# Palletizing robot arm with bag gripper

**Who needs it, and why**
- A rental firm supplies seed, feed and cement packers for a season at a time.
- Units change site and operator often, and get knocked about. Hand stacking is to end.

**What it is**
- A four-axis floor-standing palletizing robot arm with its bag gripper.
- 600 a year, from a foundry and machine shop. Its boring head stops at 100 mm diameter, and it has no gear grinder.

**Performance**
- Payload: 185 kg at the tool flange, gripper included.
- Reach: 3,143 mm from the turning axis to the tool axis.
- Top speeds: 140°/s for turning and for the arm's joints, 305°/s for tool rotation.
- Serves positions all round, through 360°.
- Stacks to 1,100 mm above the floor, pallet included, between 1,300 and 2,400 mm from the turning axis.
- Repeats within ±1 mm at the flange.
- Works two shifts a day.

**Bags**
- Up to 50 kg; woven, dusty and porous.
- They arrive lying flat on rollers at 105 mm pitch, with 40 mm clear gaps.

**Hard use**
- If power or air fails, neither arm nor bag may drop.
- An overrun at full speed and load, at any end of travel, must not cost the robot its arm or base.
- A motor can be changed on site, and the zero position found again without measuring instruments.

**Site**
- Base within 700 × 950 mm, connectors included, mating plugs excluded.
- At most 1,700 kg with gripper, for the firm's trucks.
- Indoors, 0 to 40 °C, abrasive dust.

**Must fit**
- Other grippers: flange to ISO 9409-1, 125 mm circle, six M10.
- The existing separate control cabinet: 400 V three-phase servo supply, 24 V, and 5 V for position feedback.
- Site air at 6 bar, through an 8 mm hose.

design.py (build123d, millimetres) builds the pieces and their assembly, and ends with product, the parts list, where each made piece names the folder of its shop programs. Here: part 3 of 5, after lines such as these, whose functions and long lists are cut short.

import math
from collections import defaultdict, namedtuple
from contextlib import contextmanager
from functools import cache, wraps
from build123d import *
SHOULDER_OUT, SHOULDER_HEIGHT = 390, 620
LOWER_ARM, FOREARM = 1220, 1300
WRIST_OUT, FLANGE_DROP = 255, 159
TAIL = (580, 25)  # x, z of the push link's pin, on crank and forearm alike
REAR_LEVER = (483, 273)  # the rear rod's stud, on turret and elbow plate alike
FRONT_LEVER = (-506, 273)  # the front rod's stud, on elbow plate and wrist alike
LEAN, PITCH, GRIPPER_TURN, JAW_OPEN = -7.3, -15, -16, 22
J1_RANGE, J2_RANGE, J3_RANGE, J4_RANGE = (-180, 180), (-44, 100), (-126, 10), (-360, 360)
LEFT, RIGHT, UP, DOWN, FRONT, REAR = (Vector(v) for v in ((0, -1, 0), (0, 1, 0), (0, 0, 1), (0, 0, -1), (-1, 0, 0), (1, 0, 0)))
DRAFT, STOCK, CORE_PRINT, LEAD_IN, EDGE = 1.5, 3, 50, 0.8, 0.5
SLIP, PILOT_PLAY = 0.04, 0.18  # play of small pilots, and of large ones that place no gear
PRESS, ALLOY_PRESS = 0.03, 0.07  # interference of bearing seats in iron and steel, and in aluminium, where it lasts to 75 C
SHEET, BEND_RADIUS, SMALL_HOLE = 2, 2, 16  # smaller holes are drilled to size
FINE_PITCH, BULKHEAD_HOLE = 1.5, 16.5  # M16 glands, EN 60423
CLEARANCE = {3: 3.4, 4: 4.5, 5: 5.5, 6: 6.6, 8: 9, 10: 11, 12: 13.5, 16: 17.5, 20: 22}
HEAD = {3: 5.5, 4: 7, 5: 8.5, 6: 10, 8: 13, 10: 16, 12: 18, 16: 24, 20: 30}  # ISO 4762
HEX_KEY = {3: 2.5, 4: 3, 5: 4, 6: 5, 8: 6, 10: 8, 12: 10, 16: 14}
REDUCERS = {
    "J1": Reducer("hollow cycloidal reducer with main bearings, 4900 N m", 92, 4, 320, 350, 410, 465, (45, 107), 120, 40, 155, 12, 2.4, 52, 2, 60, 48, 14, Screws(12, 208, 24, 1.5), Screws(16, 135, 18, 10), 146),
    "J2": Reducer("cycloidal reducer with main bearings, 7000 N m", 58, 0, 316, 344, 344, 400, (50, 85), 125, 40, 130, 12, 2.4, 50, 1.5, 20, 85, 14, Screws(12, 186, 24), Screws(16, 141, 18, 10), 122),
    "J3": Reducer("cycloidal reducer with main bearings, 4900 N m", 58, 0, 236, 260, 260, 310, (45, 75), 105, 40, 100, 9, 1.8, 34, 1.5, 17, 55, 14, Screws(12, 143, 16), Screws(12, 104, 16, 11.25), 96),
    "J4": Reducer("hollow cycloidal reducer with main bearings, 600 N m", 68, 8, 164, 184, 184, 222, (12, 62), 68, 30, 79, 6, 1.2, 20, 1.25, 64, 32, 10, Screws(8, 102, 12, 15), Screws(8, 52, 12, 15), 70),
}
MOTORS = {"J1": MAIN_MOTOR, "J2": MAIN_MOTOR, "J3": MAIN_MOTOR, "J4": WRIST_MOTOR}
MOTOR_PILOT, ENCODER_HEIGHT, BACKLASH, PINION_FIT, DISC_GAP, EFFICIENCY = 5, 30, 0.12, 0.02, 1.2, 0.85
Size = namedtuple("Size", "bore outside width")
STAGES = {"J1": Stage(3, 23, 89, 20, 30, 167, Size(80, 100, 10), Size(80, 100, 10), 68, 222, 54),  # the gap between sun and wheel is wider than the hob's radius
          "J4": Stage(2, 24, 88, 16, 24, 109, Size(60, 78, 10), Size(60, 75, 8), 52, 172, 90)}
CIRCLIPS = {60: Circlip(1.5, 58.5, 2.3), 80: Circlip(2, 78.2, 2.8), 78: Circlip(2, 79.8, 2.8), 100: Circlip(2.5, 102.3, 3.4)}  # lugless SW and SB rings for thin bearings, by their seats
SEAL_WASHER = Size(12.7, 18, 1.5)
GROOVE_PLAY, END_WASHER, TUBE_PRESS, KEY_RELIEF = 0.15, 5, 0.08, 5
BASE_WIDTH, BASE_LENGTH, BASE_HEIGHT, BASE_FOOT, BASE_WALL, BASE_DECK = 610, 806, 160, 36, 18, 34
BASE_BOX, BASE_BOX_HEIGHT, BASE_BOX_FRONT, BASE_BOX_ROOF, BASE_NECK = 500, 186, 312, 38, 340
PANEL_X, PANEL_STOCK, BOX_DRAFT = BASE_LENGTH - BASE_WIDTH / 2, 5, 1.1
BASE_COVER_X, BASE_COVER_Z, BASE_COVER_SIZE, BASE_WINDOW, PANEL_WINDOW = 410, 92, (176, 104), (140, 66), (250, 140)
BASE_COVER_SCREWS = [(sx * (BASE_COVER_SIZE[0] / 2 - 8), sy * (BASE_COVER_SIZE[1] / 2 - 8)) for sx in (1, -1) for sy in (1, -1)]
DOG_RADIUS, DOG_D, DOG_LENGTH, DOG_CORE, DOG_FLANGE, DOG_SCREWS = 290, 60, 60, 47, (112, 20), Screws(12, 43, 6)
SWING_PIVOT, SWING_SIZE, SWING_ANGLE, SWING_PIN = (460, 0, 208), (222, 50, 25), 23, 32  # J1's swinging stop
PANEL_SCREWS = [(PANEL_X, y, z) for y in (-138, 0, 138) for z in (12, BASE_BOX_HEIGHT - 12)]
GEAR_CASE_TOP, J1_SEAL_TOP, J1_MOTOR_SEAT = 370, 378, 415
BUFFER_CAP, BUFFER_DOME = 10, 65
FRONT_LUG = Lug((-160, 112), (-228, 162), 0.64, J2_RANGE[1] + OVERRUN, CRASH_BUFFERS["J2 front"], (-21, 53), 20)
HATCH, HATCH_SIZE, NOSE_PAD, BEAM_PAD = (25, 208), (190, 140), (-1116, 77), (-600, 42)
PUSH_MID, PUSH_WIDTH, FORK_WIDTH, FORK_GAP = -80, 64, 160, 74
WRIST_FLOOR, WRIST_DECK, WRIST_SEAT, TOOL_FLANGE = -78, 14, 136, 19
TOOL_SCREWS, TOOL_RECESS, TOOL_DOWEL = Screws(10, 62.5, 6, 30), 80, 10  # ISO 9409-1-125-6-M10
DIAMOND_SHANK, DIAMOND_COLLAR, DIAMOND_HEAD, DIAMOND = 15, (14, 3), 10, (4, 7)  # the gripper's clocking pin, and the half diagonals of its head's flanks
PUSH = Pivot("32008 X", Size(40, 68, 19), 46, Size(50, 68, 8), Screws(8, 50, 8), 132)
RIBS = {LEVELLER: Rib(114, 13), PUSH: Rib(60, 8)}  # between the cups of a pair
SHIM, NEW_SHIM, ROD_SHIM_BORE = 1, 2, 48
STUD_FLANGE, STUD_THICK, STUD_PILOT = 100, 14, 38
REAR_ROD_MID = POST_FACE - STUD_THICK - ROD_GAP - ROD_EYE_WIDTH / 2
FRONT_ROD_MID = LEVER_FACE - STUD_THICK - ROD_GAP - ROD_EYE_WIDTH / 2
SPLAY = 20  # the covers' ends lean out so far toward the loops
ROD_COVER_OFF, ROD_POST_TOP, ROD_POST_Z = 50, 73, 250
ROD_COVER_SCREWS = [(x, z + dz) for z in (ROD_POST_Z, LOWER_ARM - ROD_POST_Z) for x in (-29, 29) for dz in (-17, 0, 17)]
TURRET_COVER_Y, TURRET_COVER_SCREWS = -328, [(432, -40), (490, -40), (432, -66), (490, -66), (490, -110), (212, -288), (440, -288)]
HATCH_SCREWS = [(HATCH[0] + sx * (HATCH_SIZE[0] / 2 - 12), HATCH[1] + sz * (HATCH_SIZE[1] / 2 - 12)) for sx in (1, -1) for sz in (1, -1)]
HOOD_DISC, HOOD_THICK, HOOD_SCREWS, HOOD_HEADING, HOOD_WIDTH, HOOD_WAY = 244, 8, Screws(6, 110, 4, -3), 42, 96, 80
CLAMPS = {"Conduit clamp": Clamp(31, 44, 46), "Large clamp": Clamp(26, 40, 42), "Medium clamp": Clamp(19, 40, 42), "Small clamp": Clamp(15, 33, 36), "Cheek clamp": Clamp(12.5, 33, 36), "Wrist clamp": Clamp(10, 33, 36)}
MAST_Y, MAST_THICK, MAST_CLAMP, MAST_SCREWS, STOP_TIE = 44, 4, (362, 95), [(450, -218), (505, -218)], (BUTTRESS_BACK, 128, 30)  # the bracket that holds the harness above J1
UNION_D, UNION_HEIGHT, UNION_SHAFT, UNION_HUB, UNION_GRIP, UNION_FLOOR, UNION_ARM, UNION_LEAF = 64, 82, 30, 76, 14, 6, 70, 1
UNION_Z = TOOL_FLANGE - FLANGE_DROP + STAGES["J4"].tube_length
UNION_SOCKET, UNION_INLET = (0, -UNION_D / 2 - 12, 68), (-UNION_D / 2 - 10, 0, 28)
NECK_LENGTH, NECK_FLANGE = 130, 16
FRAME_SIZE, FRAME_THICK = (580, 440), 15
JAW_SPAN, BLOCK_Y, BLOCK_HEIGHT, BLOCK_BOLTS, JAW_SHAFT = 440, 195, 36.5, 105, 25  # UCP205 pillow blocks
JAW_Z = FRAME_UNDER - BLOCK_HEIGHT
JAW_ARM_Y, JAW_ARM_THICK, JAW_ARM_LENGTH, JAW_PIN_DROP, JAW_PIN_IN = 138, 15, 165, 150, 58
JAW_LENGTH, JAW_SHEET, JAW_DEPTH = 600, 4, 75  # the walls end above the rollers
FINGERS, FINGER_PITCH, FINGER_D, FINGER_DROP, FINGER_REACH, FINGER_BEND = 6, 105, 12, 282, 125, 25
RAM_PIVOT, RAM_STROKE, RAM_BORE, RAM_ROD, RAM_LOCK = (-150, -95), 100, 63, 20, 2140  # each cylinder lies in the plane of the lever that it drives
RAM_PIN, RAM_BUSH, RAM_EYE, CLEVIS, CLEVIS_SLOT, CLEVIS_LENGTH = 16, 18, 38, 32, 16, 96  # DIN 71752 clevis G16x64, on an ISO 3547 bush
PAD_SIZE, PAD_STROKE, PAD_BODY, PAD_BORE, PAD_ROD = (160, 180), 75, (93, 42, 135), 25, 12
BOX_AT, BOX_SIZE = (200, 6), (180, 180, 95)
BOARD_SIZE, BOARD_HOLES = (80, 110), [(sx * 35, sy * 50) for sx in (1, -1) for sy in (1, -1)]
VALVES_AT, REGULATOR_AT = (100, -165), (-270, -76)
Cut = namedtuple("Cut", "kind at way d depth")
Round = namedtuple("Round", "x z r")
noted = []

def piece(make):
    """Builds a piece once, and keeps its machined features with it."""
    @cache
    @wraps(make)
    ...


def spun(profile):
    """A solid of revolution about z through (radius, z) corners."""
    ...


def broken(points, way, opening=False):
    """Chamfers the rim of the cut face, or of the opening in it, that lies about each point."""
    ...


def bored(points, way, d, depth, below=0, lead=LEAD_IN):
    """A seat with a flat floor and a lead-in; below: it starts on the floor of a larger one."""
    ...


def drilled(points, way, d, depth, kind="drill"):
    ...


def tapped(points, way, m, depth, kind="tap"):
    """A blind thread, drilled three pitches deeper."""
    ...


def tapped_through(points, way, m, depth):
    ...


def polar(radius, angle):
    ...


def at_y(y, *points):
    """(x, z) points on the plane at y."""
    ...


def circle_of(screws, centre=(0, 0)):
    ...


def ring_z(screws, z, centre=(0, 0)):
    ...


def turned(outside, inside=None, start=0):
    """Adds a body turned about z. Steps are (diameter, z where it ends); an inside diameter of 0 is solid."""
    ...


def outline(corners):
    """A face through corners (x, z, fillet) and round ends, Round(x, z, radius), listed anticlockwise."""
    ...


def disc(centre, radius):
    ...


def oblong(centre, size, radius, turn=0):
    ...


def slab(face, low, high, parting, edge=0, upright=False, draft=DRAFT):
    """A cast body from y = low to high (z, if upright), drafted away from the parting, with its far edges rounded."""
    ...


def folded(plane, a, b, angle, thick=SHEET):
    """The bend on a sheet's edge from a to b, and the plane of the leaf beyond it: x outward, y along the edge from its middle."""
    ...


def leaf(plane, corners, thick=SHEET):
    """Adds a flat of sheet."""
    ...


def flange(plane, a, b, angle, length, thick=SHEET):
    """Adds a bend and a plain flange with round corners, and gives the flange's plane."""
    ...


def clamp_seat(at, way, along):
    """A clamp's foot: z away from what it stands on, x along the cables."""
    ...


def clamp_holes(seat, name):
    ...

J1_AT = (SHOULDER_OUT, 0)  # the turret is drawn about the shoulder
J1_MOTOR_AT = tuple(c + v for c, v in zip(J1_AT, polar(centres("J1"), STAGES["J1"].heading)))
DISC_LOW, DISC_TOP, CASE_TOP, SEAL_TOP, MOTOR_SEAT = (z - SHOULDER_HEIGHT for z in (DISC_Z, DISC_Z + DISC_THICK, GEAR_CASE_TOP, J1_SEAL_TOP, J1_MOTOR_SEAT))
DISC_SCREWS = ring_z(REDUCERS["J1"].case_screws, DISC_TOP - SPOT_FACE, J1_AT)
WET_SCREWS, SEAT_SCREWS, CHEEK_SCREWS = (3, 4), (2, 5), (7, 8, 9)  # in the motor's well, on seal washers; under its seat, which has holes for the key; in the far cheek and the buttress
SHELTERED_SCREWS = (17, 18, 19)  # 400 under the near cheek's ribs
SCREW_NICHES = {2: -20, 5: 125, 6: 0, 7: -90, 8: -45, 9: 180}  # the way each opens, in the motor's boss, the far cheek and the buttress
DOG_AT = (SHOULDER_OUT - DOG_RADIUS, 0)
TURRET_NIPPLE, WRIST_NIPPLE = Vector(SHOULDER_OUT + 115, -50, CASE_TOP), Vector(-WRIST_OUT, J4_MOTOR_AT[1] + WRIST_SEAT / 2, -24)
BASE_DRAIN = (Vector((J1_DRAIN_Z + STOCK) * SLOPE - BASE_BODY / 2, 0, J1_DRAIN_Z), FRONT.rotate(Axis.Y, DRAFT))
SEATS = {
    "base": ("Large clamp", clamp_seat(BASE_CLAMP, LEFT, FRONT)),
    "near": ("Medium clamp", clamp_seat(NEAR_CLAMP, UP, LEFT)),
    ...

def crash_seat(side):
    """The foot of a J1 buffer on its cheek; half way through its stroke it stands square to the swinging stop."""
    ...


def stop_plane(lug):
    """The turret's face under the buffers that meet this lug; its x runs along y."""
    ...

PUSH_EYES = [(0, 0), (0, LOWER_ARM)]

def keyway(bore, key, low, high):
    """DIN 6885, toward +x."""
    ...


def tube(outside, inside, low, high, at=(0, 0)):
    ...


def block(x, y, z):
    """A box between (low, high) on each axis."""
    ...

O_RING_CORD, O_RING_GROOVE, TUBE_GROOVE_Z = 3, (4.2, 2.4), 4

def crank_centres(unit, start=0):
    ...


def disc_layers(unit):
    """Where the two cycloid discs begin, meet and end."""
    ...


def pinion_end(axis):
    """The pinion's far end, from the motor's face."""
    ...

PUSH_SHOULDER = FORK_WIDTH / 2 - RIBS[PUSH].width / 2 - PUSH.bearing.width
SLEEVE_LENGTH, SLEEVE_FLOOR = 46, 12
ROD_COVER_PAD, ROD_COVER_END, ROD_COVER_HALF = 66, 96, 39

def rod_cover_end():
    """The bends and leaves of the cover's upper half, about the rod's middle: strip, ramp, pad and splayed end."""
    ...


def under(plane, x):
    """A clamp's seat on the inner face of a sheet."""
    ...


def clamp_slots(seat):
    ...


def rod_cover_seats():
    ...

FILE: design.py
@piece
def make_rod_cover():
    strip, leaves, end = rod_cover_end()
    with BuildPart() as cover:
        for half in (Rot(0, 0, 0), Rot(0, 180, 0)):
            for plane, corners, bend in leaves:
                leaf(Plane(half * plane.location), corners)
                add(half * bend)
            leaf(Plane(half * end.location), [(0, -ROD_COVER_HALF), (ROD_COVER_END, -34, 4), (ROD_COVER_END, 34, 4), (0, ROD_COVER_HALF)])
            flange(Plane(half * leaves[0][0].location), (12 - strip, -21), (strip - 12, -21), -90, 24)
        for seat in rod_cover_seats():
            clamp_slots(seat)
        drilled([(x, -ROD_POST_TOP, z - LOWER_ARM / 2) for x, z in ROD_COVER_SCREWS], RIGHT, CLEARANCE[6], SHEET)
    return cover.part

TURRET_COVER = Plane.XZ.offset(-TURRET_COVER_Y)
TURRET_TAB = ((492, -20), (422, -20), SPLAY)


def turret_cover_seat():
    return under(folded(TURRET_COVER, *TURRET_TAB)[1], 44)


@piece
def make_turret_cover():
    with BuildPart() as cover:
        leaf(TURRET_COVER, [(196, -303, 6), (458, -303, 6), (505, -258, 6), (505, -20, 4), (402, -20, 4), (402, -232, 6), (196, -232, 6)])
        flange(TURRET_COVER, (505, -250), (505, -28), -90, 44)
        flange(TURRET_COVER, (290, -303), (452, -303), -90, 44)
        flange(TURRET_COVER, *TURRET_TAB, 60)
        clamp_slots(turret_cover_seat())
        drilled(at_y(TURRET_COVER_Y, *TURRET_COVER_SCREWS), RIGHT, CLEARANCE[6], SHEET)
    return cover.part


@piece
def make_hood_disc():
    """Presses the cups of the elbow plate's bearings through a ring, and carries the hood."""
    with BuildPart() as part:
        with BuildSketch():
            Circle(HOOD_DISC / 2)
            Circle(HOOD_WAY / 2, mode=Mode.SUBTRACT)
        extrude(amount=HOOD_THICK)
        drilled(ring_z(HOOD_SCREWS, HOOD_THICK), UP, CLEARANCE[6], HOOD_THICK)
    return part.part


HOOD_RIDGE, HOOD_SLOPE, HOOD_LENGTH, HOOD_NOSE = (-35, 82), 16, 170, (-34, 102)
HOOD_TOP = Plane((HOOD_RIDGE[0], 0, HOOD_RIDGE[1]), x_dir=REAR.rotate(Axis.Y, -HOOD_SLOPE), z_dir=UP.rotate(Axis.Y, -HOOD_SLOPE))
HOOD_SEAT = under(HOOD_TOP, HOOD_LENGTH + 48)


@piece
def make_hood():
    """The roof over the elbow's hollow shaft; the disc is at z = 0, and it opens toward +x."""
    half = HOOD_WIDTH / 2
    with BuildPart() as hood:
        leaf(HOOD_TOP, [(0, -half), (HOOD_LENGTH + 8, -half), (HOOD_LENGTH + 64, -30, 4), (HOOD_LENGTH + 64, 30, 4), (HOOD_LENGTH + 8, half), (0, half)])
        flange(HOOD_TOP, (0, half), (0, -half), *HOOD_NOSE)
        clamp_slots(HOOD_SEAT)
    return hood.part


@piece
def make_hood_cheek():
    nose = folded(HOOD_TOP, (0, 1), (0, -1), HOOD_NOSE[0])[1]
    corners = [HOOD_TOP.from_local_coords((HOOD_LENGTH, 0)), HOOD_TOP.origin, nose.origin, nose.origin - nose.x_dir * nose.origin.Z / nose.x_dir.Z, Vector(108, 0, 0)]
    with BuildPart() as cheek:
        leaf(Plane.XZ, [(p.X, p.Z) for p in corners])
    return cheek.part


@piece
def make_hatch():
    with BuildPart() as hatch:
        with BuildSketch():
            RectangleRounded(*HATCH_SIZE, 14)
        extrude(amount=SHEET)
        drilled([(x - HATCH[0], z - HATCH[1], SHEET) for x, z in HATCH_SCREWS], UP, CLEARANCE[6], SHEET)
    return hatch.part


@piece
def make_base_cover():
    """Closes a window of the base: at the cable clamp, and where the harness turns up into J1."""
    with BuildPart() as cover:
        with BuildSketch():
            RectangleRounded(*BASE_COVER_SIZE, 6)
        extrude(amount=SHEET)
        drilled(BASE_COVER_SCREWS, DOWN, CLEARANCE[5], SHEET)
    return cover.part


MAST = Plane.XZ.offset(-MAST_Y)
MAST_SEAT = clamp_seat(at_y(MAST_Y - MAST_THICK, MAST_CLAMP)[0], LEFT, UP)


@piece
def make_cable_mast():
    """Stands on the J1 motor's seat, and holds the harness high above the tube, so that a long straight stretch takes the twist."""
    (x, z), (front, low), (back, _) = MAST_CLAMP, *MAST_SCREWS
    with BuildPart() as mast:
        leaf(MAST, [(front - 14, low - 14, 5), (back + 14, low - 14, 5), (back + 14, -145, 10), (x + 46, -50, 30), (x + 31, z + 17, 5), (x - 31, z + 17, 5), (x - 31, -85, 20), (front - 14, -175, 10)], MAST_THICK)
        drilled(at_y(MAST_Y, *MAST_SCREWS), RIGHT, CLEARANCE[8], MAST_THICK)
        drilled(clamp_holes(MAST_SEAT, "Large clamp"), LEFT, CLEARANCE[6], MAST_THICK)
    return mast.part


# The connector panel: x across the base and y up, from its middle
PANEL = Plane((PANEL_X, 0, BASE_BOX_HEIGHT / 2), x_dir=RIGHT, z_dir=REAR)
PANEL_SIZE, PANEL_THICK = (304, 182), 4
Socket = namedtuple("Socket", "at window pitch contacts amps name")  # pitch: of its screws, along it
PANEL_SOCKETS = {"power": Socket((-32, 0), (36, 113), 130, 27, 40, "size 24 B, with PE terminal and six modules: three of 4 x 40 A 830 V for 1.5 to 6 mm2, 6 x 16 A 500 V and 8 x 16 A 400 V for 0.14 to 4 mm2, one blank"),
                 "signal": Socket((28, 0), (36, 86), 103, 40, 10, "size 16 B, EMC housing, with crimp insert 40 x 10 A 250 V for 0.14 to 2.5 mm2")}
AIR_INLET, EARTH_STUDS = (-92, 32), {"earth": (-76, -36), "screens": (-106, -36)}
BATTERY_AT, BATTERY_BOX, BATTERY_SCREWS = (92, 0), (62, 108, 32), [(0, 58), (0, -58)]
CELLS = [(sx * 14, sy * 25.5) for sx in (1, -1) for sy in (1, -1)]


def socket_screws(size):
    return [(sx * 16, sy * size.pitch / 2) for sx in (1, -1) for sy in (1, -1)]


@piece
def make_panel():
    with BuildPart() as panel:
        with BuildSketch():
            RectangleRounded(*PANEL_SIZE, 8)
            for size in PANEL_SOCKETS.values():
                with Locations(size.at):
                    RectangleRounded(*size.window, 3, mode=Mode.SUBTRACT)
        extrude(amount=PANEL_THICK)
        drilled([PANEL.to_local_coords(Vector(p)) for p in PANEL_SCREWS], DOWN, CLEARANCE[6], PANEL_THICK)
        drilled([BATTERY_AT], DOWN, 22, PANEL_THICK)
        drilled([AIR_INLET], DOWN, BULKHEAD_HOLE, PANEL_THICK)
        tapped_through(EARTH_STUDS.values(), DOWN, 6, PANEL_THICK)
        tapped_through([p for size in PANEL_SOCKETS.values() for p in about(size.at, socket_screws(size))] + about(BATTERY_AT, BATTERY_SCREWS), DOWN, 4, PANEL_THICK)
    return panel.part


# ================================================================ gripper
NECK_D, NECK_WINDOW, GROMMET_BORE = 96, 32, 11.5
DIAMOND_SINK = 0.1  # of the clocking pin's collar under the neck's face
NECK_WINDOW_AT = (0, -NECK_D / 2, -84)
FRAME_WINDOW_AT, FRAME_WINDOW = (-195, 55), (100, 140)
RAM_SLOT_AT, RAM_SLOT = (-72, -JAW_ARM_Y), (186, 78)
LUG_AT, LUG_FOOT, GUSSET_THICK = (-208, -JAW_ARM_Y), (80, 74), 8
LUG_SCREWS, LUG_DOWELS = [(sx * 28, sy * 25) for sx in (1, -1) for sy in (1, -1)], [(0, 25), (0, -25)]
BLOCK_SCREWS = [(JAW_SPAN / 2 + sx * BLOCK_BOLTS / 2, sy * BLOCK_Y) for sx in (1, -1) for sy in (1, -1)]
PAD_SCREWS = [(-16, 0), (16, 0)]
BOX_SCREWS = [(sx * (BOX_SIZE[0] / 2 - 24), sy * (BOX_SIZE[1] / 2 - 24)) for sx in (1, -1) for sy in (1, -1)]
LID_SCREWS = [(sx * (BOX_SIZE[0] / 2 - 8), sy * (BOX_SIZE[1] / 2 - 8)) for sx in (1, -1) for sy in (1, -1)]
BOX_WALL, LID_THICK, BOARD_AT, GLANDS, GLAND_Z = 3, 6, (0, 27, 12), (-51, -17, 17, 51), 50
VALVE_SCREWS, REGULATOR_SCREWS = [(-44, 0), (44, 0)], [(0, -27), (0, 27)]
JAW_KEY = (8, 3.3)
FRAME_TIES, TIE_TURNS, HOSE_HOLE = [(-118, -72), (94, -60), (94, 35), (198, -208), (10, 198), (-78, -88)], (0, 90, 90, 0, 90, 0), (67, -97)


def both_ends(points):
    return points + [(-x, -y) for x, y, *_ in points]


def about(centre, points, z=0):
    return [Vector(centre[0] + x, centre[1] + y, z) for x, y in points]


@piece
def make_neck():
    """The key reaches the upper screws through the lower flange's threads."""
    with BuildPart() as neck:
        turned([(156, NECK_FLANGE - NECK_LENGTH), (NECK_D, -NECK_FLANGE), (156, 0), (TOOL_RECESS - SLIP, 5)], [(66, 5)], -NECK_LENGTH)
        drilled(ring_z(TOOL_SCREWS, 0), UP, CLEARANCE[10], NECK_FLANGE)
        drilled([(TOOL_SCREWS.radius, 0, 0)], UP, TOOL_DOWEL - PRESS, NECK_FLANGE, "ream")
        drilled([(TOOL_SCREWS.radius, 0, 0)], UP, DIAMOND_COLLAR[0] + 1, DIAMOND_COLLAR[1] + DIAMOND_SINK, "counterbore")
        tapped_through(ring_z(TOOL_SCREWS, -NECK_LENGTH), DOWN, 12, NECK_FLANGE)
        bored([NECK_WINDOW_AT], LEFT, NECK_WINDOW, 22, lead=0)
    return neck.part


@piece
def make_frame():
    """z = 0 is its underside."""
    with BuildPart() as frame:
        with BuildSketch():
            RectangleRounded(*FRAME_SIZE, 12)
            with Locations(FRAME_WINDOW_AT):
                RectangleRounded(*FRAME_WINDOW, 25, mode=Mode.SUBTRACT)
            with Locations(*both_ends([RAM_SLOT_AT])):
                RectangleRounded(*RAM_SLOT, 15, mode=Mode.SUBTRACT)
        extrude(amount=FRAME_THICK)
        drilled([HOSE_HOLE], DOWN, 46, FRAME_THICK)
        drilled(circle_of(TOOL_SCREWS), DOWN, CLEARANCE[12], FRAME_THICK)
        drilled(PAD_SCREWS, DOWN, CLEARANCE[8], FRAME_THICK)
        tapped_through(both_ends(about(LUG_AT, LUG_SCREWS)), DOWN, 8, FRAME_THICK)
        drilled(both_ends(about(LUG_AT, LUG_DOWELS)), DOWN, TOOL_DOWEL - PRESS, FRAME_THICK, "ream")
        tapped_through(both_ends(BLOCK_SCREWS), DOWN, 10, FRAME_THICK)
        tapped_through(about(BOX_AT, BOX_SCREWS) + about(VALVES_AT, VALVE_SCREWS) + about(REGULATOR_AT, REGULATOR_SCREWS) + FRAME_TIES, DOWN, 5, FRAME_THICK)
        for z, way in ((0, DOWN), (FRAME_THICK, UP)):
            broken(about((0, 0), [FRAME_WINDOW_AT, HOSE_HOLE, *both_ends([RAM_SLOT_AT])], z), way, opening=True)
            broken([(0, 0, z)], way)
    return frame.part


JAW_SHAFT_HALF, KEY_LENGTH = BLOCK_Y + 22, 22


@piece
def make_jaw_shaft():
    with BuildPart() as shaft:
        turned([(JAW_SHAFT, JAW_SHAFT_HALF)], None, -JAW_SHAFT_HALF)
        for z in (-JAW_ARM_Y, JAW_ARM_Y):
            with BuildSketch(Plane((JAW_SHAFT / 2, 0, z), x_dir=UP, z_dir=REAR)):
                SlotOverall(KEY_LENGTH, JAW_KEY[0])
            extrude(amount=-4, mode=Mode.SUBTRACT)
            noted.append(Cut("keyseat", (JAW_SHAFT / 2, 0, z), tuple(REAR), (KEY_LENGTH, JAW_KEY[0]), 4))
    return shaft.part


@piece
def make_jaw_arm(driven=False):
    """Hangs along -x from its hub; the driven one has an eye for the cylinder, inward of the jaw."""
    eye = [(18 - JAW_ARM_LENGTH, -17, 6), Round(-JAW_PIN_DROP, -JAW_PIN_IN, RAM_EYE / 2)] * driven
    with BuildPart() as arm:
        extrude(outline([Round(0, 0, 33), (-50, 22, 40), (-JAW_ARM_LENGTH, 24, 0), (-JAW_ARM_LENGTH, -17, 0), *eye, (-50, -22, 40)]), JAW_ARM_THICK)
        drilled([(0, 0, 0)], DOWN, JAW_SHAFT, JAW_ARM_THICK, "ream")
        keyway(JAW_SHAFT, JAW_KEY, 0, JAW_ARM_THICK)
        tapped_through([(0, 33, JAW_ARM_THICK / 2)], RIGHT, 6, 22)
        if driven:
            drilled([(-JAW_PIN_DROP, -JAW_PIN_IN, 0)], DOWN, RAM_BUSH, JAW_ARM_THICK, "ream")
    return arm.part


JAW_TOP = Plane((0, 0, -JAW_ARM_LENGTH - JAW_SHEET))
JAW_EDGE, JAW_WALL = -21, -26  # where the top flange ends, and the face that the fingers lie on
FINGER_Y = [(k - (FINGERS - 1) / 2) * FINGER_PITCH for k in range(FINGERS)]


@piece
def make_jaw_plate():
    half = JAW_LENGTH / 2
    with BuildPart() as jaw:
        leaf(JAW_TOP, [(JAW_EDGE, -half), (38, -half, 6), (38, half, 6), (JAW_EDGE, half)], JAW_SHEET)
        bend, wall = folded(JAW_TOP, (JAW_EDGE, half), (JAW_EDGE, -half), -90, JAW_SHEET)
        add(bend)
        leaf(wall, [(0, -half), (JAW_DEPTH, -half, 10), (JAW_DEPTH, half, 10), (0, half)], JAW_SHEET)
    return jaw.part


@piece
def make_jaw_gusset():
    """Stands under an arm, and leads its torque past the flange into the jaw's wall."""
    top, low = JAW_TOP.origin.Z, JAW_TOP.origin.Z - 74
    with BuildPart() as gusset:
        leaf(Plane.XZ, [(JAW_WALL, top - 6), (JAW_WALL, low), (JAW_WALL + 10, low), (33, top - 10), (33, top), (JAW_WALL + 6, top)], GUSSET_THICK)
    return gusset.part


FINGER_TOP = JAW_ARM_LENGTH + 22


@piece
def make_finger():
    with BuildPart() as finger:
        with BuildLine(Plane.XZ):
            FilletPolyline((0, -FINGER_TOP), (0, -FINGER_DROP), (-FINGER_REACH, -FINGER_DROP), radius=FINGER_BEND)
        with BuildSketch(Plane.XY.offset(-FINGER_TOP)):
            Circle(FINGER_D / 2)
        sweep()
        chamfer([e for f in finger.faces().filter_by(GeomType.PLANE) for e in f.edges()], 1)
    return finger.part


@piece
def make_ram_lug():
    """Welded along the middle of its foot, which lies on the frame at y = 0."""
    half, eye = LUG_FOOT[0] / 2 - 6, (RAM_PIVOT[0] - LUG_AT[0], RAM_PIVOT[1] + NECK_LENGTH)
    with BuildPart() as lug:
        extrude(outline([(-half, JAW_ARM_THICK, 0), (half, JAW_ARM_THICK, 0), Round(*eye, RAM_EYE / 2 - 1), (-half, JAW_ARM_THICK + 14, 6)]), JAW_ARM_THICK)
        drilled([eye], DOWN, RAM_BUSH, JAW_ARM_THICK, "ream")
    return lug.part


@piece
def make_lug_foot():
    with BuildPart() as foot:
        with BuildSketch():
            RectangleRounded(*LUG_FOOT, 6)
        extrude(amount=JAW_ARM_THICK)
        drilled(LUG_SCREWS, DOWN, CLEARANCE[8], JAW_ARM_THICK)
        drilled(LUG_DOWELS, DOWN, TOOL_DOWEL, JAW_ARM_THICK, "ream")
    return foot.part


RAM_PIN_GRIP, E_CLIP = CLEVIS + 0.2, Size(12, 23, 1.3)  # DIN 6799


@piece
def make_ram_pin():
    """Passes both cheeks of a clevis, between its head and an E-clip."""
    with BuildPart() as pin:
        turned([(RAM_PIN + 6, 0), (RAM_PIN - SLIP, RAM_PIN_GRIP), (E_CLIP.bore, RAM_PIN_GRIP + E_CLIP.width + 0.05), (RAM_PIN - SLIP, CLEVIS + 5)], None, -4)
    return pin.part


@piece
def make_pad():
    """Holds the bag down; z = 0 is its underside."""
    x, y = PAD_SIZE[0] / 2, PAD_SIZE[1] / 2
    with BuildPart() as pad:
        leaf(Plane.XY, [(-x, -y), (x, -y), (x, y), (-x, y)], JAW_SHEET)
        for side in (1, -1):
            flange(Plane.XY, (side * x, side * y), (-side * x, side * y), 45, 30, JAW_SHEET)
        drilled(PAD_SCREWS, DOWN, CLEARANCE[8], JAW_SHEET)
    return pad.part


@piece
def make_board():
    with BuildPart() as board:
        with BuildSketch():
            Rectangle(*BOARD_SIZE)
        extrude(amount=1.6)
        drilled(BOARD_HOLES, DOWN, 3.2, 1.6)
    return board.part


# ================================================================ other bought parts
def hexagon(across, z=0):
    return Face(Wire.make_polygon([(*polar(across / math.sqrt(3), 60 * k), z) for k in range(6)]))


@piece
def make_screw(kind, m, length):
    r = m / 2
    shank = [(0, -length), (r - 0.6, -length), (r, 0.6 - length)]
    top, head = {"ISO4762": (m, [(r, 0), (HEAD[m] / 2, 0), (HEAD[m] / 2, 0.9 * m), (HEAD[m] / 2 - 0.1 * m, m)]),
                 "ISO7380": (0.55 * m, [(r, 0), (0.875 * m, 0), (0.875 * m, 0.1 * m), (0.45 * m, 0.55 * m)]),
                 "ISO10642": (0, [(r, -0.62 * m), (1.12 * m, 0)]),
                 "ISO4026": (0, [(r, 0)])}[kind]
    with BuildPart() as screw:
        add(spun(shank + head + [(0, top)]))
        extrude(hexagon(HEX_KEY[m] if kind == "ISO4762" else round(0.58 * m), top), -0.45 * m, mode=Mode.SUBTRACT)
    return screw.part


@piece
def make_nut():
    with BuildPart() as nut:
        extrude(hexagon(10), 5.2)
        add(spun([(0, 5.2), (4.7, 5.2), (4, 7), (0, 7)]))
        drilled([(0, 0, 0)], DOWN, 6, 7)
    return nut.part


@piece
def make_back_nut():
    with BuildPart() as nut:
        extrude(hexagon(22), 5)
        drilled([(0, 0, 0)], DOWN, 16, 5, "fine tap")
    return nut.part


@piece
def make_plain(outside, inside, length):
    """A washer, shim, dowel or cell."""
    with BuildPart() as part:
        add(tube(outside, inside, 0, length))
    return part.part


@piece
def make_diamond_pin():
    """Clocks the gripper, which its pilot centres. The head bears on two lands of 2.5, and lets its hole lie 0.08 nearer to the pilot or further off, along x."""
    r, (x, y) = (TOOL_DOWEL - SLIP) / 2, DIAMOND
    with BuildPart() as pin:
        add(spun([(0, 0), (r, 0), (r, DIAMOND_HEAD - 2 * LEAD_IN), (r - LEAD_IN, DIAMOND_HEAD), (0, DIAMOND_HEAD)]))
        with BuildSketch():
            Polygon((x, 0), (0, y), (-x, 0), (0, -y), align=None)
        extrude(amount=DIAMOND_HEAD, mode=Mode.INTERSECT)
        add(tube(TOOL_DOWEL, 0, -DIAMOND_SHANK, 0))
        add(tube(DIAMOND_COLLAR[0], 0, -DIAMOND_COLLAR[1], 0))  # the collar is shut in between neck and tool flange
        chamfer(pin.edges().sort_by(Axis.Z)[0], EDGE)
    return pin.part


@piece
def make_key():
    with BuildPart() as key:
        with BuildSketch():
            SlotOverall(KEY_LENGTH, JAW_KEY[0])
        extrude(amount=7)
    return key.part


@piece
def make_taper_ring(size, cup):
    """Cone with its rollers, or cup; the cup's back is at z = 0."""
    inner, outer = size.bore / 2, size.outside / 2
    small, large = inner + 0.6 * (outer - inner), inner + 0.84 * (outer - inner)
    with BuildPart() as ring:
        if cup:
            add(spun([(small + 0.05, 0), (outer, 0), (outer, size.width), (large + 0.05, size.width), (large + 0.05, size.width - 2), (small + 0.05, 2)]))
        else:
            rib = inner + 0.36 * (outer - inner)
            add(spun([(inner, 0), (rib, 0), (rib, 2), (small, 2), (large, size.width - 2), (rib, size.width - 2), (rib, size.width), (inner, size.width)]))
    return ring.part


@piece
def make_ball_ring(size, outer):
    """The outer ring, or the inner one with its row of balls."""
    mean, ring_wall = (size.bore + size.outside) / 2, (size.outside - size.bore) * 0.28
    balls = lambda play: Pos(0, 0, size.width / 2) * Solid.make_torus(mean / 2, (size.outside - size.bore) * 0.15 + play)
    with BuildPart() as ring:
        if outer:
            add(tube(size.outside, size.outside - ring_wall, 0, size.width))
            add(balls(0.05), mode=Mode.SUBTRACT)
        else:
            add([tube(size.bore + ring_wall, size.bore, 0, size.width), balls(0)])
    return ring.part


@piece
def make_seal(size):
    """A lip seal; its open side, toward +z, faces the grease."""
    inner, outer = size.bore / 2, size.outside / 2
    with BuildPart() as seal:
        add(spun([(inner + 1, 0), (outer, 0), (outer, size.width), (outer - 1.5, size.width), (outer - 1.5, 2), (inner + 2.5, 2), (inner + 2, size.width - 1), (inner + 0.6, size.width - 1), (inner, size.width - 2.5)]))
    return seal.part


@piece
def make_circlip(seat):
    thick, groove, wide = CIRCLIPS[seat]
    free = groove - 2 * wide if groove > seat else groove + 2 * wide
    with BuildPart() as clip:
        add(tube(max(groove, free), min(groove, free), 0, thick))
        add(block((0, seat), (-4, 4), (0, thick)), mode=Mode.SUBTRACT)
    return clip.part


@piece
def make_e_clip():
    with BuildPart() as clip:
        add(tube(E_CLIP.outside, E_CLIP.bore, 0, E_CLIP.width))
        add(block((0, E_CLIP.outside), (-5.1, 5.1), (0, E_CLIP.width)), mode=Mode.SUBTRACT)
    return clip.part


def stud_thread(m, length, kind="male"):
    """A bought part's thread, from z = 0 downward."""
    add(tube(m, 0, -length, 0.5))
    noted.append(Cut(kind, (0, 0, 0), tuple(UP), m, length))


@piece
def make_buffer(size):
    with BuildPart() as buffer:
        add(slab(disc((0, 0), size.d / 2), 0, size.height, 0, 3, True, 1))
        stud_thread(size.m, 16)
    return buffer.part


@piece
def make_crash_buffer(size):
    """Domed cap, tube and foot."""
    cap = size.height - BUFFER_CAP
    with BuildPart() as buffer:
        with Locations((0, 0, size.height - BUFFER_DOME)):
            Sphere(BUFFER_DOME)
        add(tube(size.d, 0, cap, size.height + 1), mode=Mode.INTERSECT)
        add([tube(size.d - 4, 0, 0, cap), tube(size.d, 0, 0, 5)])
        stud_thread(size.m, 16)
    return buffer.part


@piece
def make_grease_fitting(nipple, m=8):
    with BuildPart() as fitting:
        extrude(hexagon(m + 3), 5)
        stud_thread(m, 7)
        if nipple:
            add(spun([(0, 5), (2.5, 5), (2.2, 9), (3.2, 11), (2, 13.5), (0, 13.5)]))
    return fitting.part


@piece
def make_earth_stud():
    with BuildPart() as stud:
        add(tube(14, 0, 0, 1.2))
        extrude(hexagon(10), 6)
        stud_thread(6, 12)
    return stud.part


@piece
def make_clamp(name):
    size = CLAMPS[name]
    with BuildPart() as clamp:
        extrude(oblong((0, 0), (30, size.span + 16), 3), size.height)
        drilled([(15, 0, size.height / 2)], REAR, size.bore, 30)
        drilled([(0, side * size.span / 2, 0) for side in (1, -1)], DOWN, CLEARANCE[6], size.height)
    return clamp.part


@piece
def make_panel_socket(size):
    width, length = size.window
    with BuildPart() as socket:
        extrude(oblong((0, 0), (44, size.pitch + 10), 4), 4)
        extrude(oblong((0, 0), (43, size.pitch - 10), 5), 28)
        extrude(oblong((0, 0), (width - 1, length - 1), 3), -PANEL_THICK - 8)
        extrude(Pos(0, 0, 12) * oblong((0, 0), (width - 1, length - 1), 3), 16, mode=Mode.SUBTRACT)
        drilled(socket_screws(size), DOWN, CLEARANCE[4], 4)
    return socket.part


UNION_SCREW_WAYS = [REAR.rotate(Axis.Z, angle) for angle in (-150, -60)]


def union_drum(play=0):
    """The rotor's shaft and its rings."""
    return [tube(UNION_SHAFT + 2 * play, 0, UNION_FLOOR, UNION_HEIGHT - 6 + play), tube(UNION_SHAFT + 10 + 2 * play, 0, 40 - play, UNION_HEIGHT - 14 + play)]


@piece
def make_union_rotor():
    """Its hub is held on the cable tube by two set screws."""
    seat = STAGES["J4"].bearing.bore + SLIP
    with BuildPart() as rotor:
        add([tube(UNION_HUB, seat, -UNION_GRIP, 0), tube(UNION_HUB, 0, 0, UNION_FLOOR), *union_drum()])
        for way in UNION_SCREW_WAYS:
            tapped_through([way * UNION_HUB / 2 + DOWN * UNION_GRIP / 2], way, 6, 9)
    return rotor.part


@piece
def make_union_stator():
    """Rides on the rotor; a leaf spring to the wrist's deck keeps it from turning."""
    deck, low, knee = WRIST_DECK - UNION_Z, UNION_FLOOR + 1, UNION_ARM - 12
    with BuildPart() as stator:
        add(slab(disc((0, 0), UNION_D / 2), low, UNION_HEIGHT, 0, 2, True, 0))
        add([Plane(UNION_SOCKET, z_dir=LEFT) * tube(12, 0, -14, 0), Plane(UNION_INLET, z_dir=FRONT) * tube(14, 0, -12, 0)])
        add(union_drum(0.05), mode=Mode.SUBTRACT)
        with BuildSketch(Plane.XZ):
            Polygon((24, low), (knee, low), (knee, deck), (UNION_ARM + 8, deck), (UNION_ARM + 8, deck + UNION_LEAF), (knee + UNION_LEAF, deck + UNION_LEAF),
                    (knee + UNION_LEAF, low + UNION_LEAF), (24, low + UNION_LEAF), align=None)
        extrude(amount=9, both=True)
        drilled([(UNION_ARM, 0, deck)], DOWN, CLEARANCE[5], UNION_LEAF)
    return stator.part


@piece
def make_grommet():
    """Lines the neck's window, and grips the tool's lead and hose between two bell mouths."""
    inner, outer = GROMMET_BORE / 2, (NECK_WINDOW + TUBE_PRESS) / 2
    with BuildPart() as grommet:
        revolve(Plane.XZ * outline([(inner, -19, 7), (outer, -19, 1), (outer, 0, 0), (outer + 4, 0, 0), (outer + 4, 3, 1), (inner, 3, 5)]), Axis.Z)
    return grommet.part


@piece
def make_bulkhead(bore):
    """An air fitting, a tool socket or a cable gland, with an M16 x 1.5 thread."""
    with BuildPart() as fitting:
        extrude(hexagon(20), 6)
        add(slab(disc((0, 0), 9), 6, 20, 0, 3, True))
        stud_thread(16, 9, "fine male")
        drilled([(0, 0, 20)], UP, bore, 29)
    return fitting.part


@piece
def make_battery_box():
    w, h, depth = BATTERY_BOX
    with BuildPart() as box:
        add(slab(oblong((0, 0), (w, h), 5), 0, depth, 0, 2, True, 0))
        extrude(oblong((0, 0), (22, h + 20), 5), 4)
        add([Plane((x, y, depth / 2), z_dir=RIGHT) * tube(26.3, 0, -25.05, 25.05) for x, y in CELLS], mode=Mode.SUBTRACT)
        add([block((x - 6, x + 6), (y - 18, y + 18), (0, depth / 2)) for x, y in CELLS], mode=Mode.SUBTRACT)
        drilled(BATTERY_SCREWS, DOWN, CLEARANCE[4], 4)
    return box.part


@piece
def make_pillow_block():
    """UCP205 housing; its foot is at y = 36.5, and the shaft runs along z."""
    with BuildPart() as housing:
        extrude(Plane.XZ.offset(-BLOCK_HEIGHT) * oblong((0, 0), (140, 38), 12), 15)
        extrude(outline([Round(0, 0, 35), (42, 24, 0), (-42, 24, 0)]), 11, both=True)
        add([tube(44.1, 0, -20, 20), tube(52.1, 0, -8.55, 8.55)], mode=Mode.SUBTRACT)
        drilled([(side * BLOCK_BOLTS / 2, BLOCK_HEIGHT, 0) for side in (1, -1)], RIGHT, CLEARANCE[10], 15)
    return housing.part


INSERT_SCREW_Z, INSERT_SCREW_WAYS = 14.5, [LEFT.rotate(Axis.Z, angle) for angle in (-60, 60)]


@piece
def make_block_insert():
    with BuildPart() as insert:
        add([tube(34, JAW_SHAFT, -14, 20), tube(52, JAW_SHAFT, -8.5, 8.5)])
        for way in INSERT_SCREW_WAYS:
            tapped_through([way * 17 + UP * INSERT_SCREW_Z], way, 6, 5)
    return insert.part


def jaw_pin(angle):
    """Where a jaw cylinder's rod is pinned, x and z, with the jaw so far open."""
    eye = Vector(-JAW_PIN_IN, -JAW_PIN_DROP).rotate(Axis.Z, angle)
    return JAW_SPAN / 2 + eye.X, JAW_Z + eye.Y


RAM_SHUT, RAM_PISTON, RAM_CAP = math.dist(RAM_PIVOT, jaw_pin(0)), 60, 28
RAM_BARREL = RAM_PISTON + RAM_STROKE + 60
RAM_PORTS, RAM_PORT_OUT, RAM_SWITCH_OUT = (42, RAM_BARREL - 25), RAM_BORE / 2 + 4.5, RAM_BORE / 2 + 7


def clevis(z, root):
    """Adds a fork with its pin at z."""
    half, way = CLEVIS / 2, math.copysign(1, z - root)
    extrude(Plane.XZ * outline([(-way * half, root, 0), (way * half, root, 0), Round(0, z, half)]), half, both=True)
    add(block((-CLEVIS, CLEVIS), (-CLEVIS_SLOT / 2, CLEVIS_SLOT / 2), sorted((z - way * min(CLEVIS_LENGTH - CLEVIS, abs(z - root)), z + way * CLEVIS))), mode=Mode.SUBTRACT)
    drilled([(0, half, z)], RIGHT, RAM_PIN, CLEVIS)


@piece
def make_ram_barrel():
    """Its clevis is at the origin, and it points along z."""
    nose = RAM_BARREL - 12
    with BuildPart() as barrel:
        add([tube(RAM_BORE + 3, 0, RAM_CAP, nose), tube(RAM_BORE + 6, 0, RAM_CAP, 2 * RAM_CAP), tube(RAM_BORE + 6, 0, nose - RAM_CAP, nose), tube(32, 0, nose, RAM_BARREL)])
        add([tube(RAM_BORE + 5, 0, 68, 78), block((12, RAM_SWITCH_OUT), (-5, 5), (62, 88))])  # the switch on its band
        add([Plane((0, 0, z), z_dir=RIGHT) * tube(12, 0, 12, RAM_PORT_OUT) for z in RAM_PORTS])
        add(Plane((0, 0, RAM_PORTS[0]), z_dir=REAR) * tube(26, 0, 12, 48))  # the end lock: a spring bolts the drawn-in piston, and the air that opens the jaw frees it
        add([tube(RAM_BORE + 0.1, 0, RAM_PISTON, RAM_PISTON + 20 + RAM_STROKE), tube(RAM_ROD + 0.1, 0, RAM_PISTON, RAM_BARREL)], mode=Mode.SUBTRACT)
        clevis(0, RAM_CAP)
    return barrel.part


@piece
def make_ram_rod():
    root = RAM_SHUT - CLEVIS_LENGTH
    with BuildPart() as rod:
        add([tube(RAM_BORE, 0, RAM_PISTON, RAM_PISTON + 20), tube(RAM_ROD, 0, RAM_PISTON, root)])
        extrude(hexagon(24, root), -8)
        clevis(RAM_SHUT, root)
    return rod.part


PAD_GUIDES = [(-34, 0), (34, 0)]


@piece
def make_pad_cylinder():
    """Hangs from z = 0."""
    x, y, length = PAD_BODY
    with BuildPart() as body:
        extrude(oblong((0, 0), (x, y), 4), -length)
        add([tube(PAD_BORE + 0.1, 0, -45 - PAD_STROKE, -30), tube(PAD_ROD + 0.1, 0, -length, -30), *[tube(14.1, 0, -length, -20, p) for p in PAD_GUIDES]], mode=Mode.SUBTRACT)
        tapped(PAD_SCREWS, UP, 8, 14)
    return body.part


@piece
def make_pad_rod():
    x, y, length = PAD_BODY
    with BuildPart() as rod:
        add([tube(PAD_BORE, 0, -45, -30), tube(PAD_ROD, 0, -length - 4, -40), *[tube(14, 0, -length - 4, -22, p) for p in PAD_GUIDES]])
        extrude(Pos(0, 0, -length - 4) * oblong((0, 0), (x, y - 4), 4), -12)
        tapped_through(about((0, 0), PAD_SCREWS, -length - 16), DOWN, 8, 12)
    return rod.part


VALVE_X = (-22, 0, 22)


@piece
def make_valve_block():
    with BuildPart() as valves:
        extrude(oblong((0, 0), (100, 44), 3), 6)
        extrude(oblong((0, 0), (72, 56), 2), 26)
        add([block((x - 9, x + 9), (-36, 36), (26, 48)) for x in VALVE_X])
        add(block((36, 48), (8, 22), (6, 26)))  # the pressure switch
        drilled(VALVE_SCREWS, DOWN, CLEARANCE[5], 6)
    return valves.part


@piece
def make_regulator():
    with BuildPart() as regulator:
        extrude(oblong((0, 0), (30, 66), 3), 6)
        extrude(oblong((0, 0), (36, 36), 4), 40)
        add([tube(14, 0, 38, 50), Plane((0, 0, 64), z_dir=(1, -1, 0)) * tube(50, 0, -11, 11)])
        drilled(REGULATOR_SCREWS, DOWN, CLEARANCE[5], 6)
    return regulator.part


@piece
def make_box():
    x, y, high = BOX_SIZE[0], BOX_SIZE[1], BOX_SIZE[2] - LID_THICK
    with BuildPart() as box:
        extrude(oblong((0, 0), (x, y), 6), high)
        extrude(Pos(0, 0, BOX_WALL) * oblong((0, 0), (x - 2 * BOX_WALL, y - 2 * BOX_WALL), 3), high, mode=Mode.SUBTRACT)
        add([tube(13, 0, 0, high, p) for p in LID_SCREWS] + [tube(7, 0, 0, BOARD_AT[2], tuple(p)[:2]) for p in about(BOARD_AT, BOARD_HOLES)])
        tapped(about((0, 0), LID_SCREWS, high), UP, 4, 13)
        tapped(about(BOARD_AT, BOARD_HOLES, BOARD_AT[2]), UP, 3, 8)
        drilled([(gx, -y / 2, GLAND_Z) for gx in GLANDS], LEFT, BULKHEAD_HOLE, BOX_WALL)
        drilled(BOX_SCREWS, DOWN, CLEARANCE[5], BOX_WALL)
    return box.part


@piece
def make_box_lid():
    with BuildPart() as lid:
        add(slab(oblong((0, 0), BOX_SIZE, 6), 0, LID_THICK, 0, 2, True, 0))
        drilled(LID_SCREWS, DOWN, CLEARANCE[4], LID_THICK)
    return lid.part


@piece
def make_tie_mount():
    """A screw-in saddle for a cable tie."""
    with BuildPart() as mount:
        extrude(oblong((0, 0), (16, 10), 2), 8)
        add(block((-4, 4), (-6, 6), (2, 5)), mode=Mode.SUBTRACT)
        stud_thread(5, 8)
    return mount.part


# ================================================================ assembly
PLACES, BODIES, JOINS, JOINTS, COUPLES, LOOPS, STEPS = defaultdict(list), defaultdict(list, base=[]), [], [], [], [], [[]]
FASTENERS = {}
FASTENER_NAMES = {"ISO4762": "Screw", "ISO7380": "Button screw", "ISO10642": "Countersunk screw", "ISO4026": "Set screw"}


def pivot_at(frame, point, y=0):
    """An upright frame at a link's (x, z)."""
    return Pos((frame * Pos(point[0], y, point[1])).position)


FLOOR = Pos(0, 0, 0)
TURRET = Pos(-SHOULDER_OUT, 0, SHOULDER_HEIGHT)
ARM, CRANK = TURRET * Rot(0, -LEAN, 0), TURRET * Rot(0, PITCH, 0)
ELBOW_PLATE = pivot_at(ARM, (0, LOWER_ARM))
FORE = ELBOW_PLATE * Rot(0, PITCH, 0)
HAND = pivot_at(FORE, (-FOREARM, 0))

PUSH_LINK = pivot_at(CRANK, TAIL, PUSH_MID) * Rot(0, -LEAN, 0)
REAR_ROD = pivot_at(TURRET, REAR_LEVER, REAR_ROD_MID) * Rot(0, -LEAN, 0)
FRONT_ROD = pivot_at(ELBOW_PLATE, FRONT_LEVER, FRONT_ROD_MID) * Rot(0, PITCH, 0)
TOOL = HAND * Pos(-WRIST_OUT, 0, -FLANGE_DROP) * Rot(0, 0, GRIPPER_TURN)
DECK = TOOL * Pos(0, 0, -NECK_LENGTH)
ROD_COVER = REAR_ROD * Pos(0, 0, LOWER_ARM / 2)


def facing(frame, point, way):
    """A frame at a point of another, with its z along way."""
    return frame * (Plane(point, x_dir=REAR, z_dir=way) if abs(way.X) < 1e-6 else Plane(point, z_dir=way)).location


def lifted(frame, z, flip=False):
    return frame * Pos(0, 0, z) * Rot(180 * flip, 0, 0)


def spot(frame, point=(0, 0, 0)):
    return [round(v, 3) for v in (frame * Pos(Vector(point))).position]


def heading(frame, way=UP):
    return [round(v, 6) for v in ((frame * Pos(Vector(way))).position - frame.position).normalized()]


def copy(name, body, place):
    """Names one more copy of a piece."""
    PLACES[name].append(place)
    BODIES[body].append(f"{name}-{len(PLACES[name])}")
    return BODIES[body][-1]


def step(copies, way=None, travel=0, **more):
    STEPS[-1].append({"put": copies, **({"from": way, "travel": travel} if way and STEPS[-1] else {}), **more})
    return copies


def put(name, body, place, travel=80, way=UP, held=None, join="press"):
    """One copy in a step of its own; it comes from way, in its own frame."""
    made = step([copy(name, body, place)], heading(place, way), travel)[0]
    if held:
        JOINS.append([made, held, join])
    return made


@contextmanager
def group(name, way, travel):
    """What is built aside, and then comes as one."""
    STEPS.append([])
    yield
    steps = STEPS.pop()
    STEPS[-1].append({"group": name, "steps": steps})
    step(["@" + name], way, travel)


def screws(m, length, body, frame, points, way, kind="ISO4762", side=None, aside=200, clear=3):
    """Screws whose heads bear at the points and look along way; side."""
    name = f"{FASTENER_NAMES[kind]} M{m}x{length}"
    FASTENERS[name] = (kind, m, length)
    copies = [copy(name, body, facing(frame, Vector(p), way)) for p in points]
    if side:
        return step(copies, path=[list(Vector(heading(frame, way)) * (length + clear)), list(Vector(heading(frame, side)) * aside)])
    return step(copies, heading(frame, way), length + 10)


def hinge(name, on, moves, frame, travel=None, way=UP, **more):
    JOINTS.append({"name": name, "type": "hinge", "on": on, "moves": moves, "at": spot(frame), "axis": heading(frame, way), **({"range": travel} if travel else {}), **more})


def bearing(name, place, inner, outer, way=UP, travel=120):
    """Both rings of a bearing; inner and outer are the bodies that carry them."""
    return step([copy(f"{name} inner ring", inner, place), copy(f"{name} outer ring", outer, place)], heading(place, way), travel)


def meshing(angle, teeth, mate_teeth, toward):
    """The angle of a gear that lies toward its mate's heading and meshes with it."""
    return toward + 180 + ((toward - angle) * teeth - 180) / mate_teeth


HOLDS, MOTOR_AT, MOTOR_PARTS = {}, {}, {}


def clamp(name, body, frame, seat=None, size="Conduit clamp", thick=SHEET, along=0):
    """Closes a split clamp round the laid harness: screwed to a casting, or bolted through a sheet if its seat is given. along: how far it first slides along the cables."""
    on_sheet = seat is not None
    size, seat = (size, seat) if on_sheet else SEATS[name]
    place, high = frame * seat.location, CLAMPS[size].height
    holes, closed = [(0, side * CLAMPS[size].span / 2) for side in (1, -1)], copy(size, body, place)
    path = [list(Vector(heading(place, way)) * far) for way, far in ((UP, 12), (REAR, along)) if far]
    step([closed], path=path)
    HOLDS[name] = {"by": closed, "at": spot(place, (0, 0, high / 2)), "along": heading(place, REAR), "after": closed}
    if on_sheet:
        screws(6, 55, body, place, about((0, 0), holes, -thick), DOWN)
        step([copy("Lock nut M6", body, place * Pos(p)) for p in about((0, 0), holes, high)], path=path)
    else:
        screws(6, 5 * ((high + 12) // 5), body, place, about((0, 0), holes, high), UP)


def fit_reducer(axis, at, carrier_body, case_body, case_angle):
    """The reducer's parts, their joints, and its O-rings. Gives the carrier, the first crankshaft and the sun's angle."""
    unit = REDUCERS[axis]
    turn, (low, middle, _) = unit.pins * case_angle, disc_layers(unit)
    carrier, case = copy(f"{axis} carrier", carrier_body, at), copy(f"{axis} reducer case", case_body, at * Rot(0, 0, case_angle))
    cranks, discs = [], []
    for k, centre in enumerate(crank_centres(unit), 1):
        name = f"{axis} crankshaft {k}"
        cranks.append(copy(f"{axis} crankshaft", name, at * Pos(*centre) * Rot(0, 0, turn)))
        hinge(name, carrier_body, name, at * Pos(*centre, middle))
    for k, z in enumerate((low + 0.1, middle + DISC_GAP / 2)):
        name, place = f"{axis} disc {k + 1}", at * Pos(*polar(unit.throw, turn + 180 * k), z)
        discs.append(copy(f"{axis} cycloid disc", name, place * Rot(0, 0, 180 * k)))
        hinge(name, f"{axis} crankshaft 1", name, place * Pos(*crank_centres(unit)[0], 5))
        COUPLES.append({"follows": name, "drive": axis, "ratio": unit.pins * (1 if axis == "J4" else -1), "between": [discs[-1], carrier if axis == "J4" else case], "unit": True})
    COUPLES.extend({"follows": f"{axis} crankshaft {k}", "drive": f"{axis} disc 1", "ratio": -1, "between": [crank, discs[0]], "unit": True} for k, crank in enumerate(cranks, 1))
    step([carrier, case, *cranks, *discs])
    if axis not in STAGES:
        put(f"{axis} carrier O-ring", carrier_body, lifted(at, O_RING_GROOVE[1] / 2), 20, DOWN)
    put(f"{axis} case O-ring", case_body, lifted(at, unit.flange_z[1] - O_RING_GROOVE[1] / 2), 80)
    put("Passage O-ring", carrier_body, at * Pos(-unit.port, 0, O_RING_GROOVE[1] / 2), 20, DOWN)
    return carrier, cranks[0], meshing(turn, unit.planet, unit.sun, 180)


def fit_motor(axis, at, body, pinion_at):
    """The motor with its pinion, built aside and screwed on. Gives the pinion."""
    motor, rotor, end = MOTORS[axis], f"{axis} rotor", pinion_end(axis)
    size = "Wrist" if axis == "J4" else "Main"
    with group(f"{axis} motor", heading(at), 40 - end):
        MOTOR_PARTS[axis] = step([copy(f"{size} motor", body, at), copy(f"{size} motor rotor", rotor, pinion_at), copy(f"{size} motor encoder", body, at)])
        put(f"{size} motor O-ring", body, lifted(at, O_RING_GROOVE[1] / 2), 100, DOWN)
        pinion = put(f"{axis} pinion", rotor, pinion_at, 90, DOWN)
        if axis in STAGES:
            end -= END_WASHER
            put(f"{axis} pinion washer", rotor, lifted(pinion_at, end), 20, DOWN)
        screws(motor.end_thread, {"J1": 45, "J2": 120, "J3": 100, "J4": 25}[axis], rotor, pinion_at, [(0, 0, end)], DOWN)
    screws(motor.screws.m, 35 if size == "Main" else 30, body, at, ring_z(motor.screws, motor.plate), UP)
    hinge(rotor, body, rotor, at)
    MOTOR_AT[axis] = at
    return pinion


def fit_cable_tube(axis, at, body, carrier):
    with group(f"{axis} cable tube", heading(at, DOWN), STAGES[axis].tube_length + 20):
        put(f"{axis} cable tube", body, at, held=carrier)
        put(f"{axis} carrier O-ring", body, lifted(at, REDUCERS[axis].recess + TUBE_GROOVE_Z + O_RING_GROOVE[0] / 2), STAGES[axis].tube_length)


def fit_centre_gear(axis, at, carrier_body, crank, angle):
    unit, stage, name = REDUCERS[axis], STAGES[axis], f"{axis} centre gear"
    gear, seat = put(name, name, at * Rot(0, 0, angle), 120), stage.seat
    for k in range(2):
        JOINS.append([bearing(f"{axis} gear bearing", lifted(at, seat + k * stage.bearing.width), carrier_body, name)[1], gear, "press"])
    put(f"{axis} tube circlip", carrier_body, lifted(at, seat + 2 * stage.bearing.width))
    put(f"{axis} gear circlip", name, lifted(at, seat + 2 * stage.bearing.width))
    hinge(name, carrier_body, name, lifted(at, seat))
    COUPLES.append({"follows": name, "drive": f"{axis} crankshaft 1", "ratio": -unit.planet / unit.sun, "between": [gear, crank]})
    return gear


def ratio(axis):
    """Turns of the motor for one of the axis."""
    unit = REDUCERS[axis]
    sun = unit.pins * unit.planet / unit.sun
    return (sun + 1) * STAGES[axis].wheel / STAGES[axis].pinion if axis in STAGES else sun


def fit_offset_motor(axis, seat, body, gear, gear_angle, turn):
    unit, stage = REDUCERS[axis], STAGES[axis]
    pinion = fit_motor(axis, seat * Rot(0, 0, turn), body, seat * Rot(0, 0, meshing(gear_angle, stage.wheel, stage.pinion, stage.heading)))
    COUPLES.append({"follows": f"{axis} rotor", "drive": f"{axis} centre gear", "ratio": -ratio(axis) * unit.sun / (unit.pins * unit.planet), "between": [pinion, gear], "planet": True})


def fit_buffers(name, lug, *way_in):
    for y in lug.buffers:
        place = TURRET * stop_plane(lug).location * Pos(y, 0)
        step([copy(name, "turret", place)], path=[list(Vector(heading(place)) * (30 + lug.sunk)), *way_in])


def fit_pair(name, pivot, middle, inner, outer, housing, reach):
    """Two bearings back to back, their cones on a spacer and a shim, and a seal outside each; reach: to the seals' backs."""
    half = RIBS[pivot].width / 2
    for side in (middle, lifted(middle, 0, True)):
        if side is not middle:
            put(f"{name} cone spacer", inner, lifted(side, -half), 70)
            put(f"{name} shim", inner, lifted(side, half - SHIM), 70)
        JOINS.append([bearing(f"{name} bearing", lifted(side, half), inner, outer, travel=70)[1], housing, "press"])
        put(f"{name} seal", outer, lifted(side, reach, True), 30, DOWN, housing)


def fit_base_and_turret():
    unit, at = REDUCERS["J1"], Pos(0, 0, BASE_HEIGHT)
    put("Base", "base", FLOOR)
    hinge("J1", "base", "turret", lifted(at, 60), list(J1_RANGE))
    with group("J1 reducer", [0, 0, 1], 80):
        carrier, crank, sun = fit_reducer("J1", at, "base", "turret", 0)
        fit_cable_tube("J1", at, "base", carrier)
    screws(16, 60, "base", FLOOR, ring_z(unit.carrier_screws, BASE_HEIGHT - BASE_DECK), DOWN)
    put("J1 drain plug", "base", facing(FLOOR, *BASE_DRAIN), 20)
    put("Swinging stop", "swinging stop", Pos(SWING_PIVOT), 40)
    put("Swing pin", "base", Pos(SWING_PIVOT), 60, held="Base-1")
    for side in (1, -1):
        put("J1 crash buffer", "base", crash_seat(side).location, 20)
    hinge("J1 stop", "base", "swinging stop", lifted(Pos(SWING_PIVOT), SWING_SIZE[2] / 2), [-SWING_ANGLE, SWING_ANGLE])
    gear = fit_centre_gear("J1", at, "base", crank, sun)
    with group("turret", [0, 0, 1], 150):
        turret = put("Turret", "turret", TURRET)
        dog = facing(TURRET, Vector(*DOG_AT, DISC_LOW), DOWN)
        put("Stop dog", "turret", dog, 40)
        screws(DOG_SCREWS.m, 30, "turret", dog, ring_z(DOG_SCREWS, DOG_FLANGE[1] - DOG_SCREWS.m), UP)
    screws(12, 50, "turret", TURRET, [p for k, p in enumerate(DISC_SCREWS) if k not in WET_SCREWS + SEAT_SCREWS + CHEEK_SCREWS + SHELTERED_SCREWS], UP)
    for k in SEAT_SCREWS:
        screws(12, 50, "turret", TURRET, [DISC_SCREWS[k]], UP, side=Vector(polar(1, SCREW_NICHES[k])), aside=22)
    for k in CHEEK_SCREWS:
        screws(12, 50, "turret", TURRET, [DISC_SCREWS[k]], UP, side=Vector(polar(1, SCREW_NICHES[k])), aside=75, clear=85)
    for k in SHELTERED_SCREWS:
        screws(12, 50, "turret", TURRET, [DISC_SCREWS[k]], UP, side=Vector(*J1_AT, DISC_SCREWS[k].Z) - DISC_SCREWS[k], aside=145, clear=95)
    step([copy("Seal washer", "turret", TURRET * Pos(DISC_SCREWS[k])) for k in WET_SCREWS], [0, 0, 1], 130)
    screws(12, 50, "turret", TURRET, [DISC_SCREWS[k] + UP * SEAL_WASHER.width for k in WET_SCREWS], UP)
    put("J1 tube seal", "turret", lifted(FLOOR, J1_SEAL_TOP + STOCK, True), 30, DOWN, turret)
    put("Grease nipple", "turret", TURRET * Pos(TURRET_NIPPLE), 20)
    put("Cable mast", "turret", TURRET, 30, LEFT)
    screws(8, 20, "turret", TURRET, at_y(MAST_Y - MAST_THICK, *MAST_SCREWS), LEFT)
    fit_offset_motor("J1", TURRET * Pos(*J1_MOTOR_AT, MOTOR_SEAT), "turret", gear, sun, 180)
    fit_buffers("J2 front crash buffer", FRONT_LUG)


def fit_push_pin(frame, body):
    face = facing(frame, at_y(PUSH_MID - FORK_WIDTH / 2, TAIL)[0], RIGHT)
    put("Push pin", body, face, 150, DOWN)
    screws(8, 20, body, face, ring_z(PUSH.screws, 8 - STUD_THICK), DOWN)
    back = FORK_WIDTH - PUSH_SHOULDER + SLEEVE_LENGTH
    put("Push sleeve", body, lifted(face, back, True), way=DOWN)
    screws(12, 30, body, face, [(0, 0, back)], UP)


PUSH_EYE_AT = [facing(PUSH_LINK, at_y(0, eye)[0], RIGHT) for eye in PUSH_EYES]


def fit_push_link():
    with group("push link", heading(CRANK, REAR), 200):
        link = put("Push link", "push link", PUSH_LINK)
        for eye, body in zip(PUSH_EYE_AT, ("crank", "forearm")):
            fit_pair("Push link", PUSH, eye, body, "push link", link, PUSH_WIDTH / 2 - EDGE)
    fit_push_pin(CRANK, "crank")
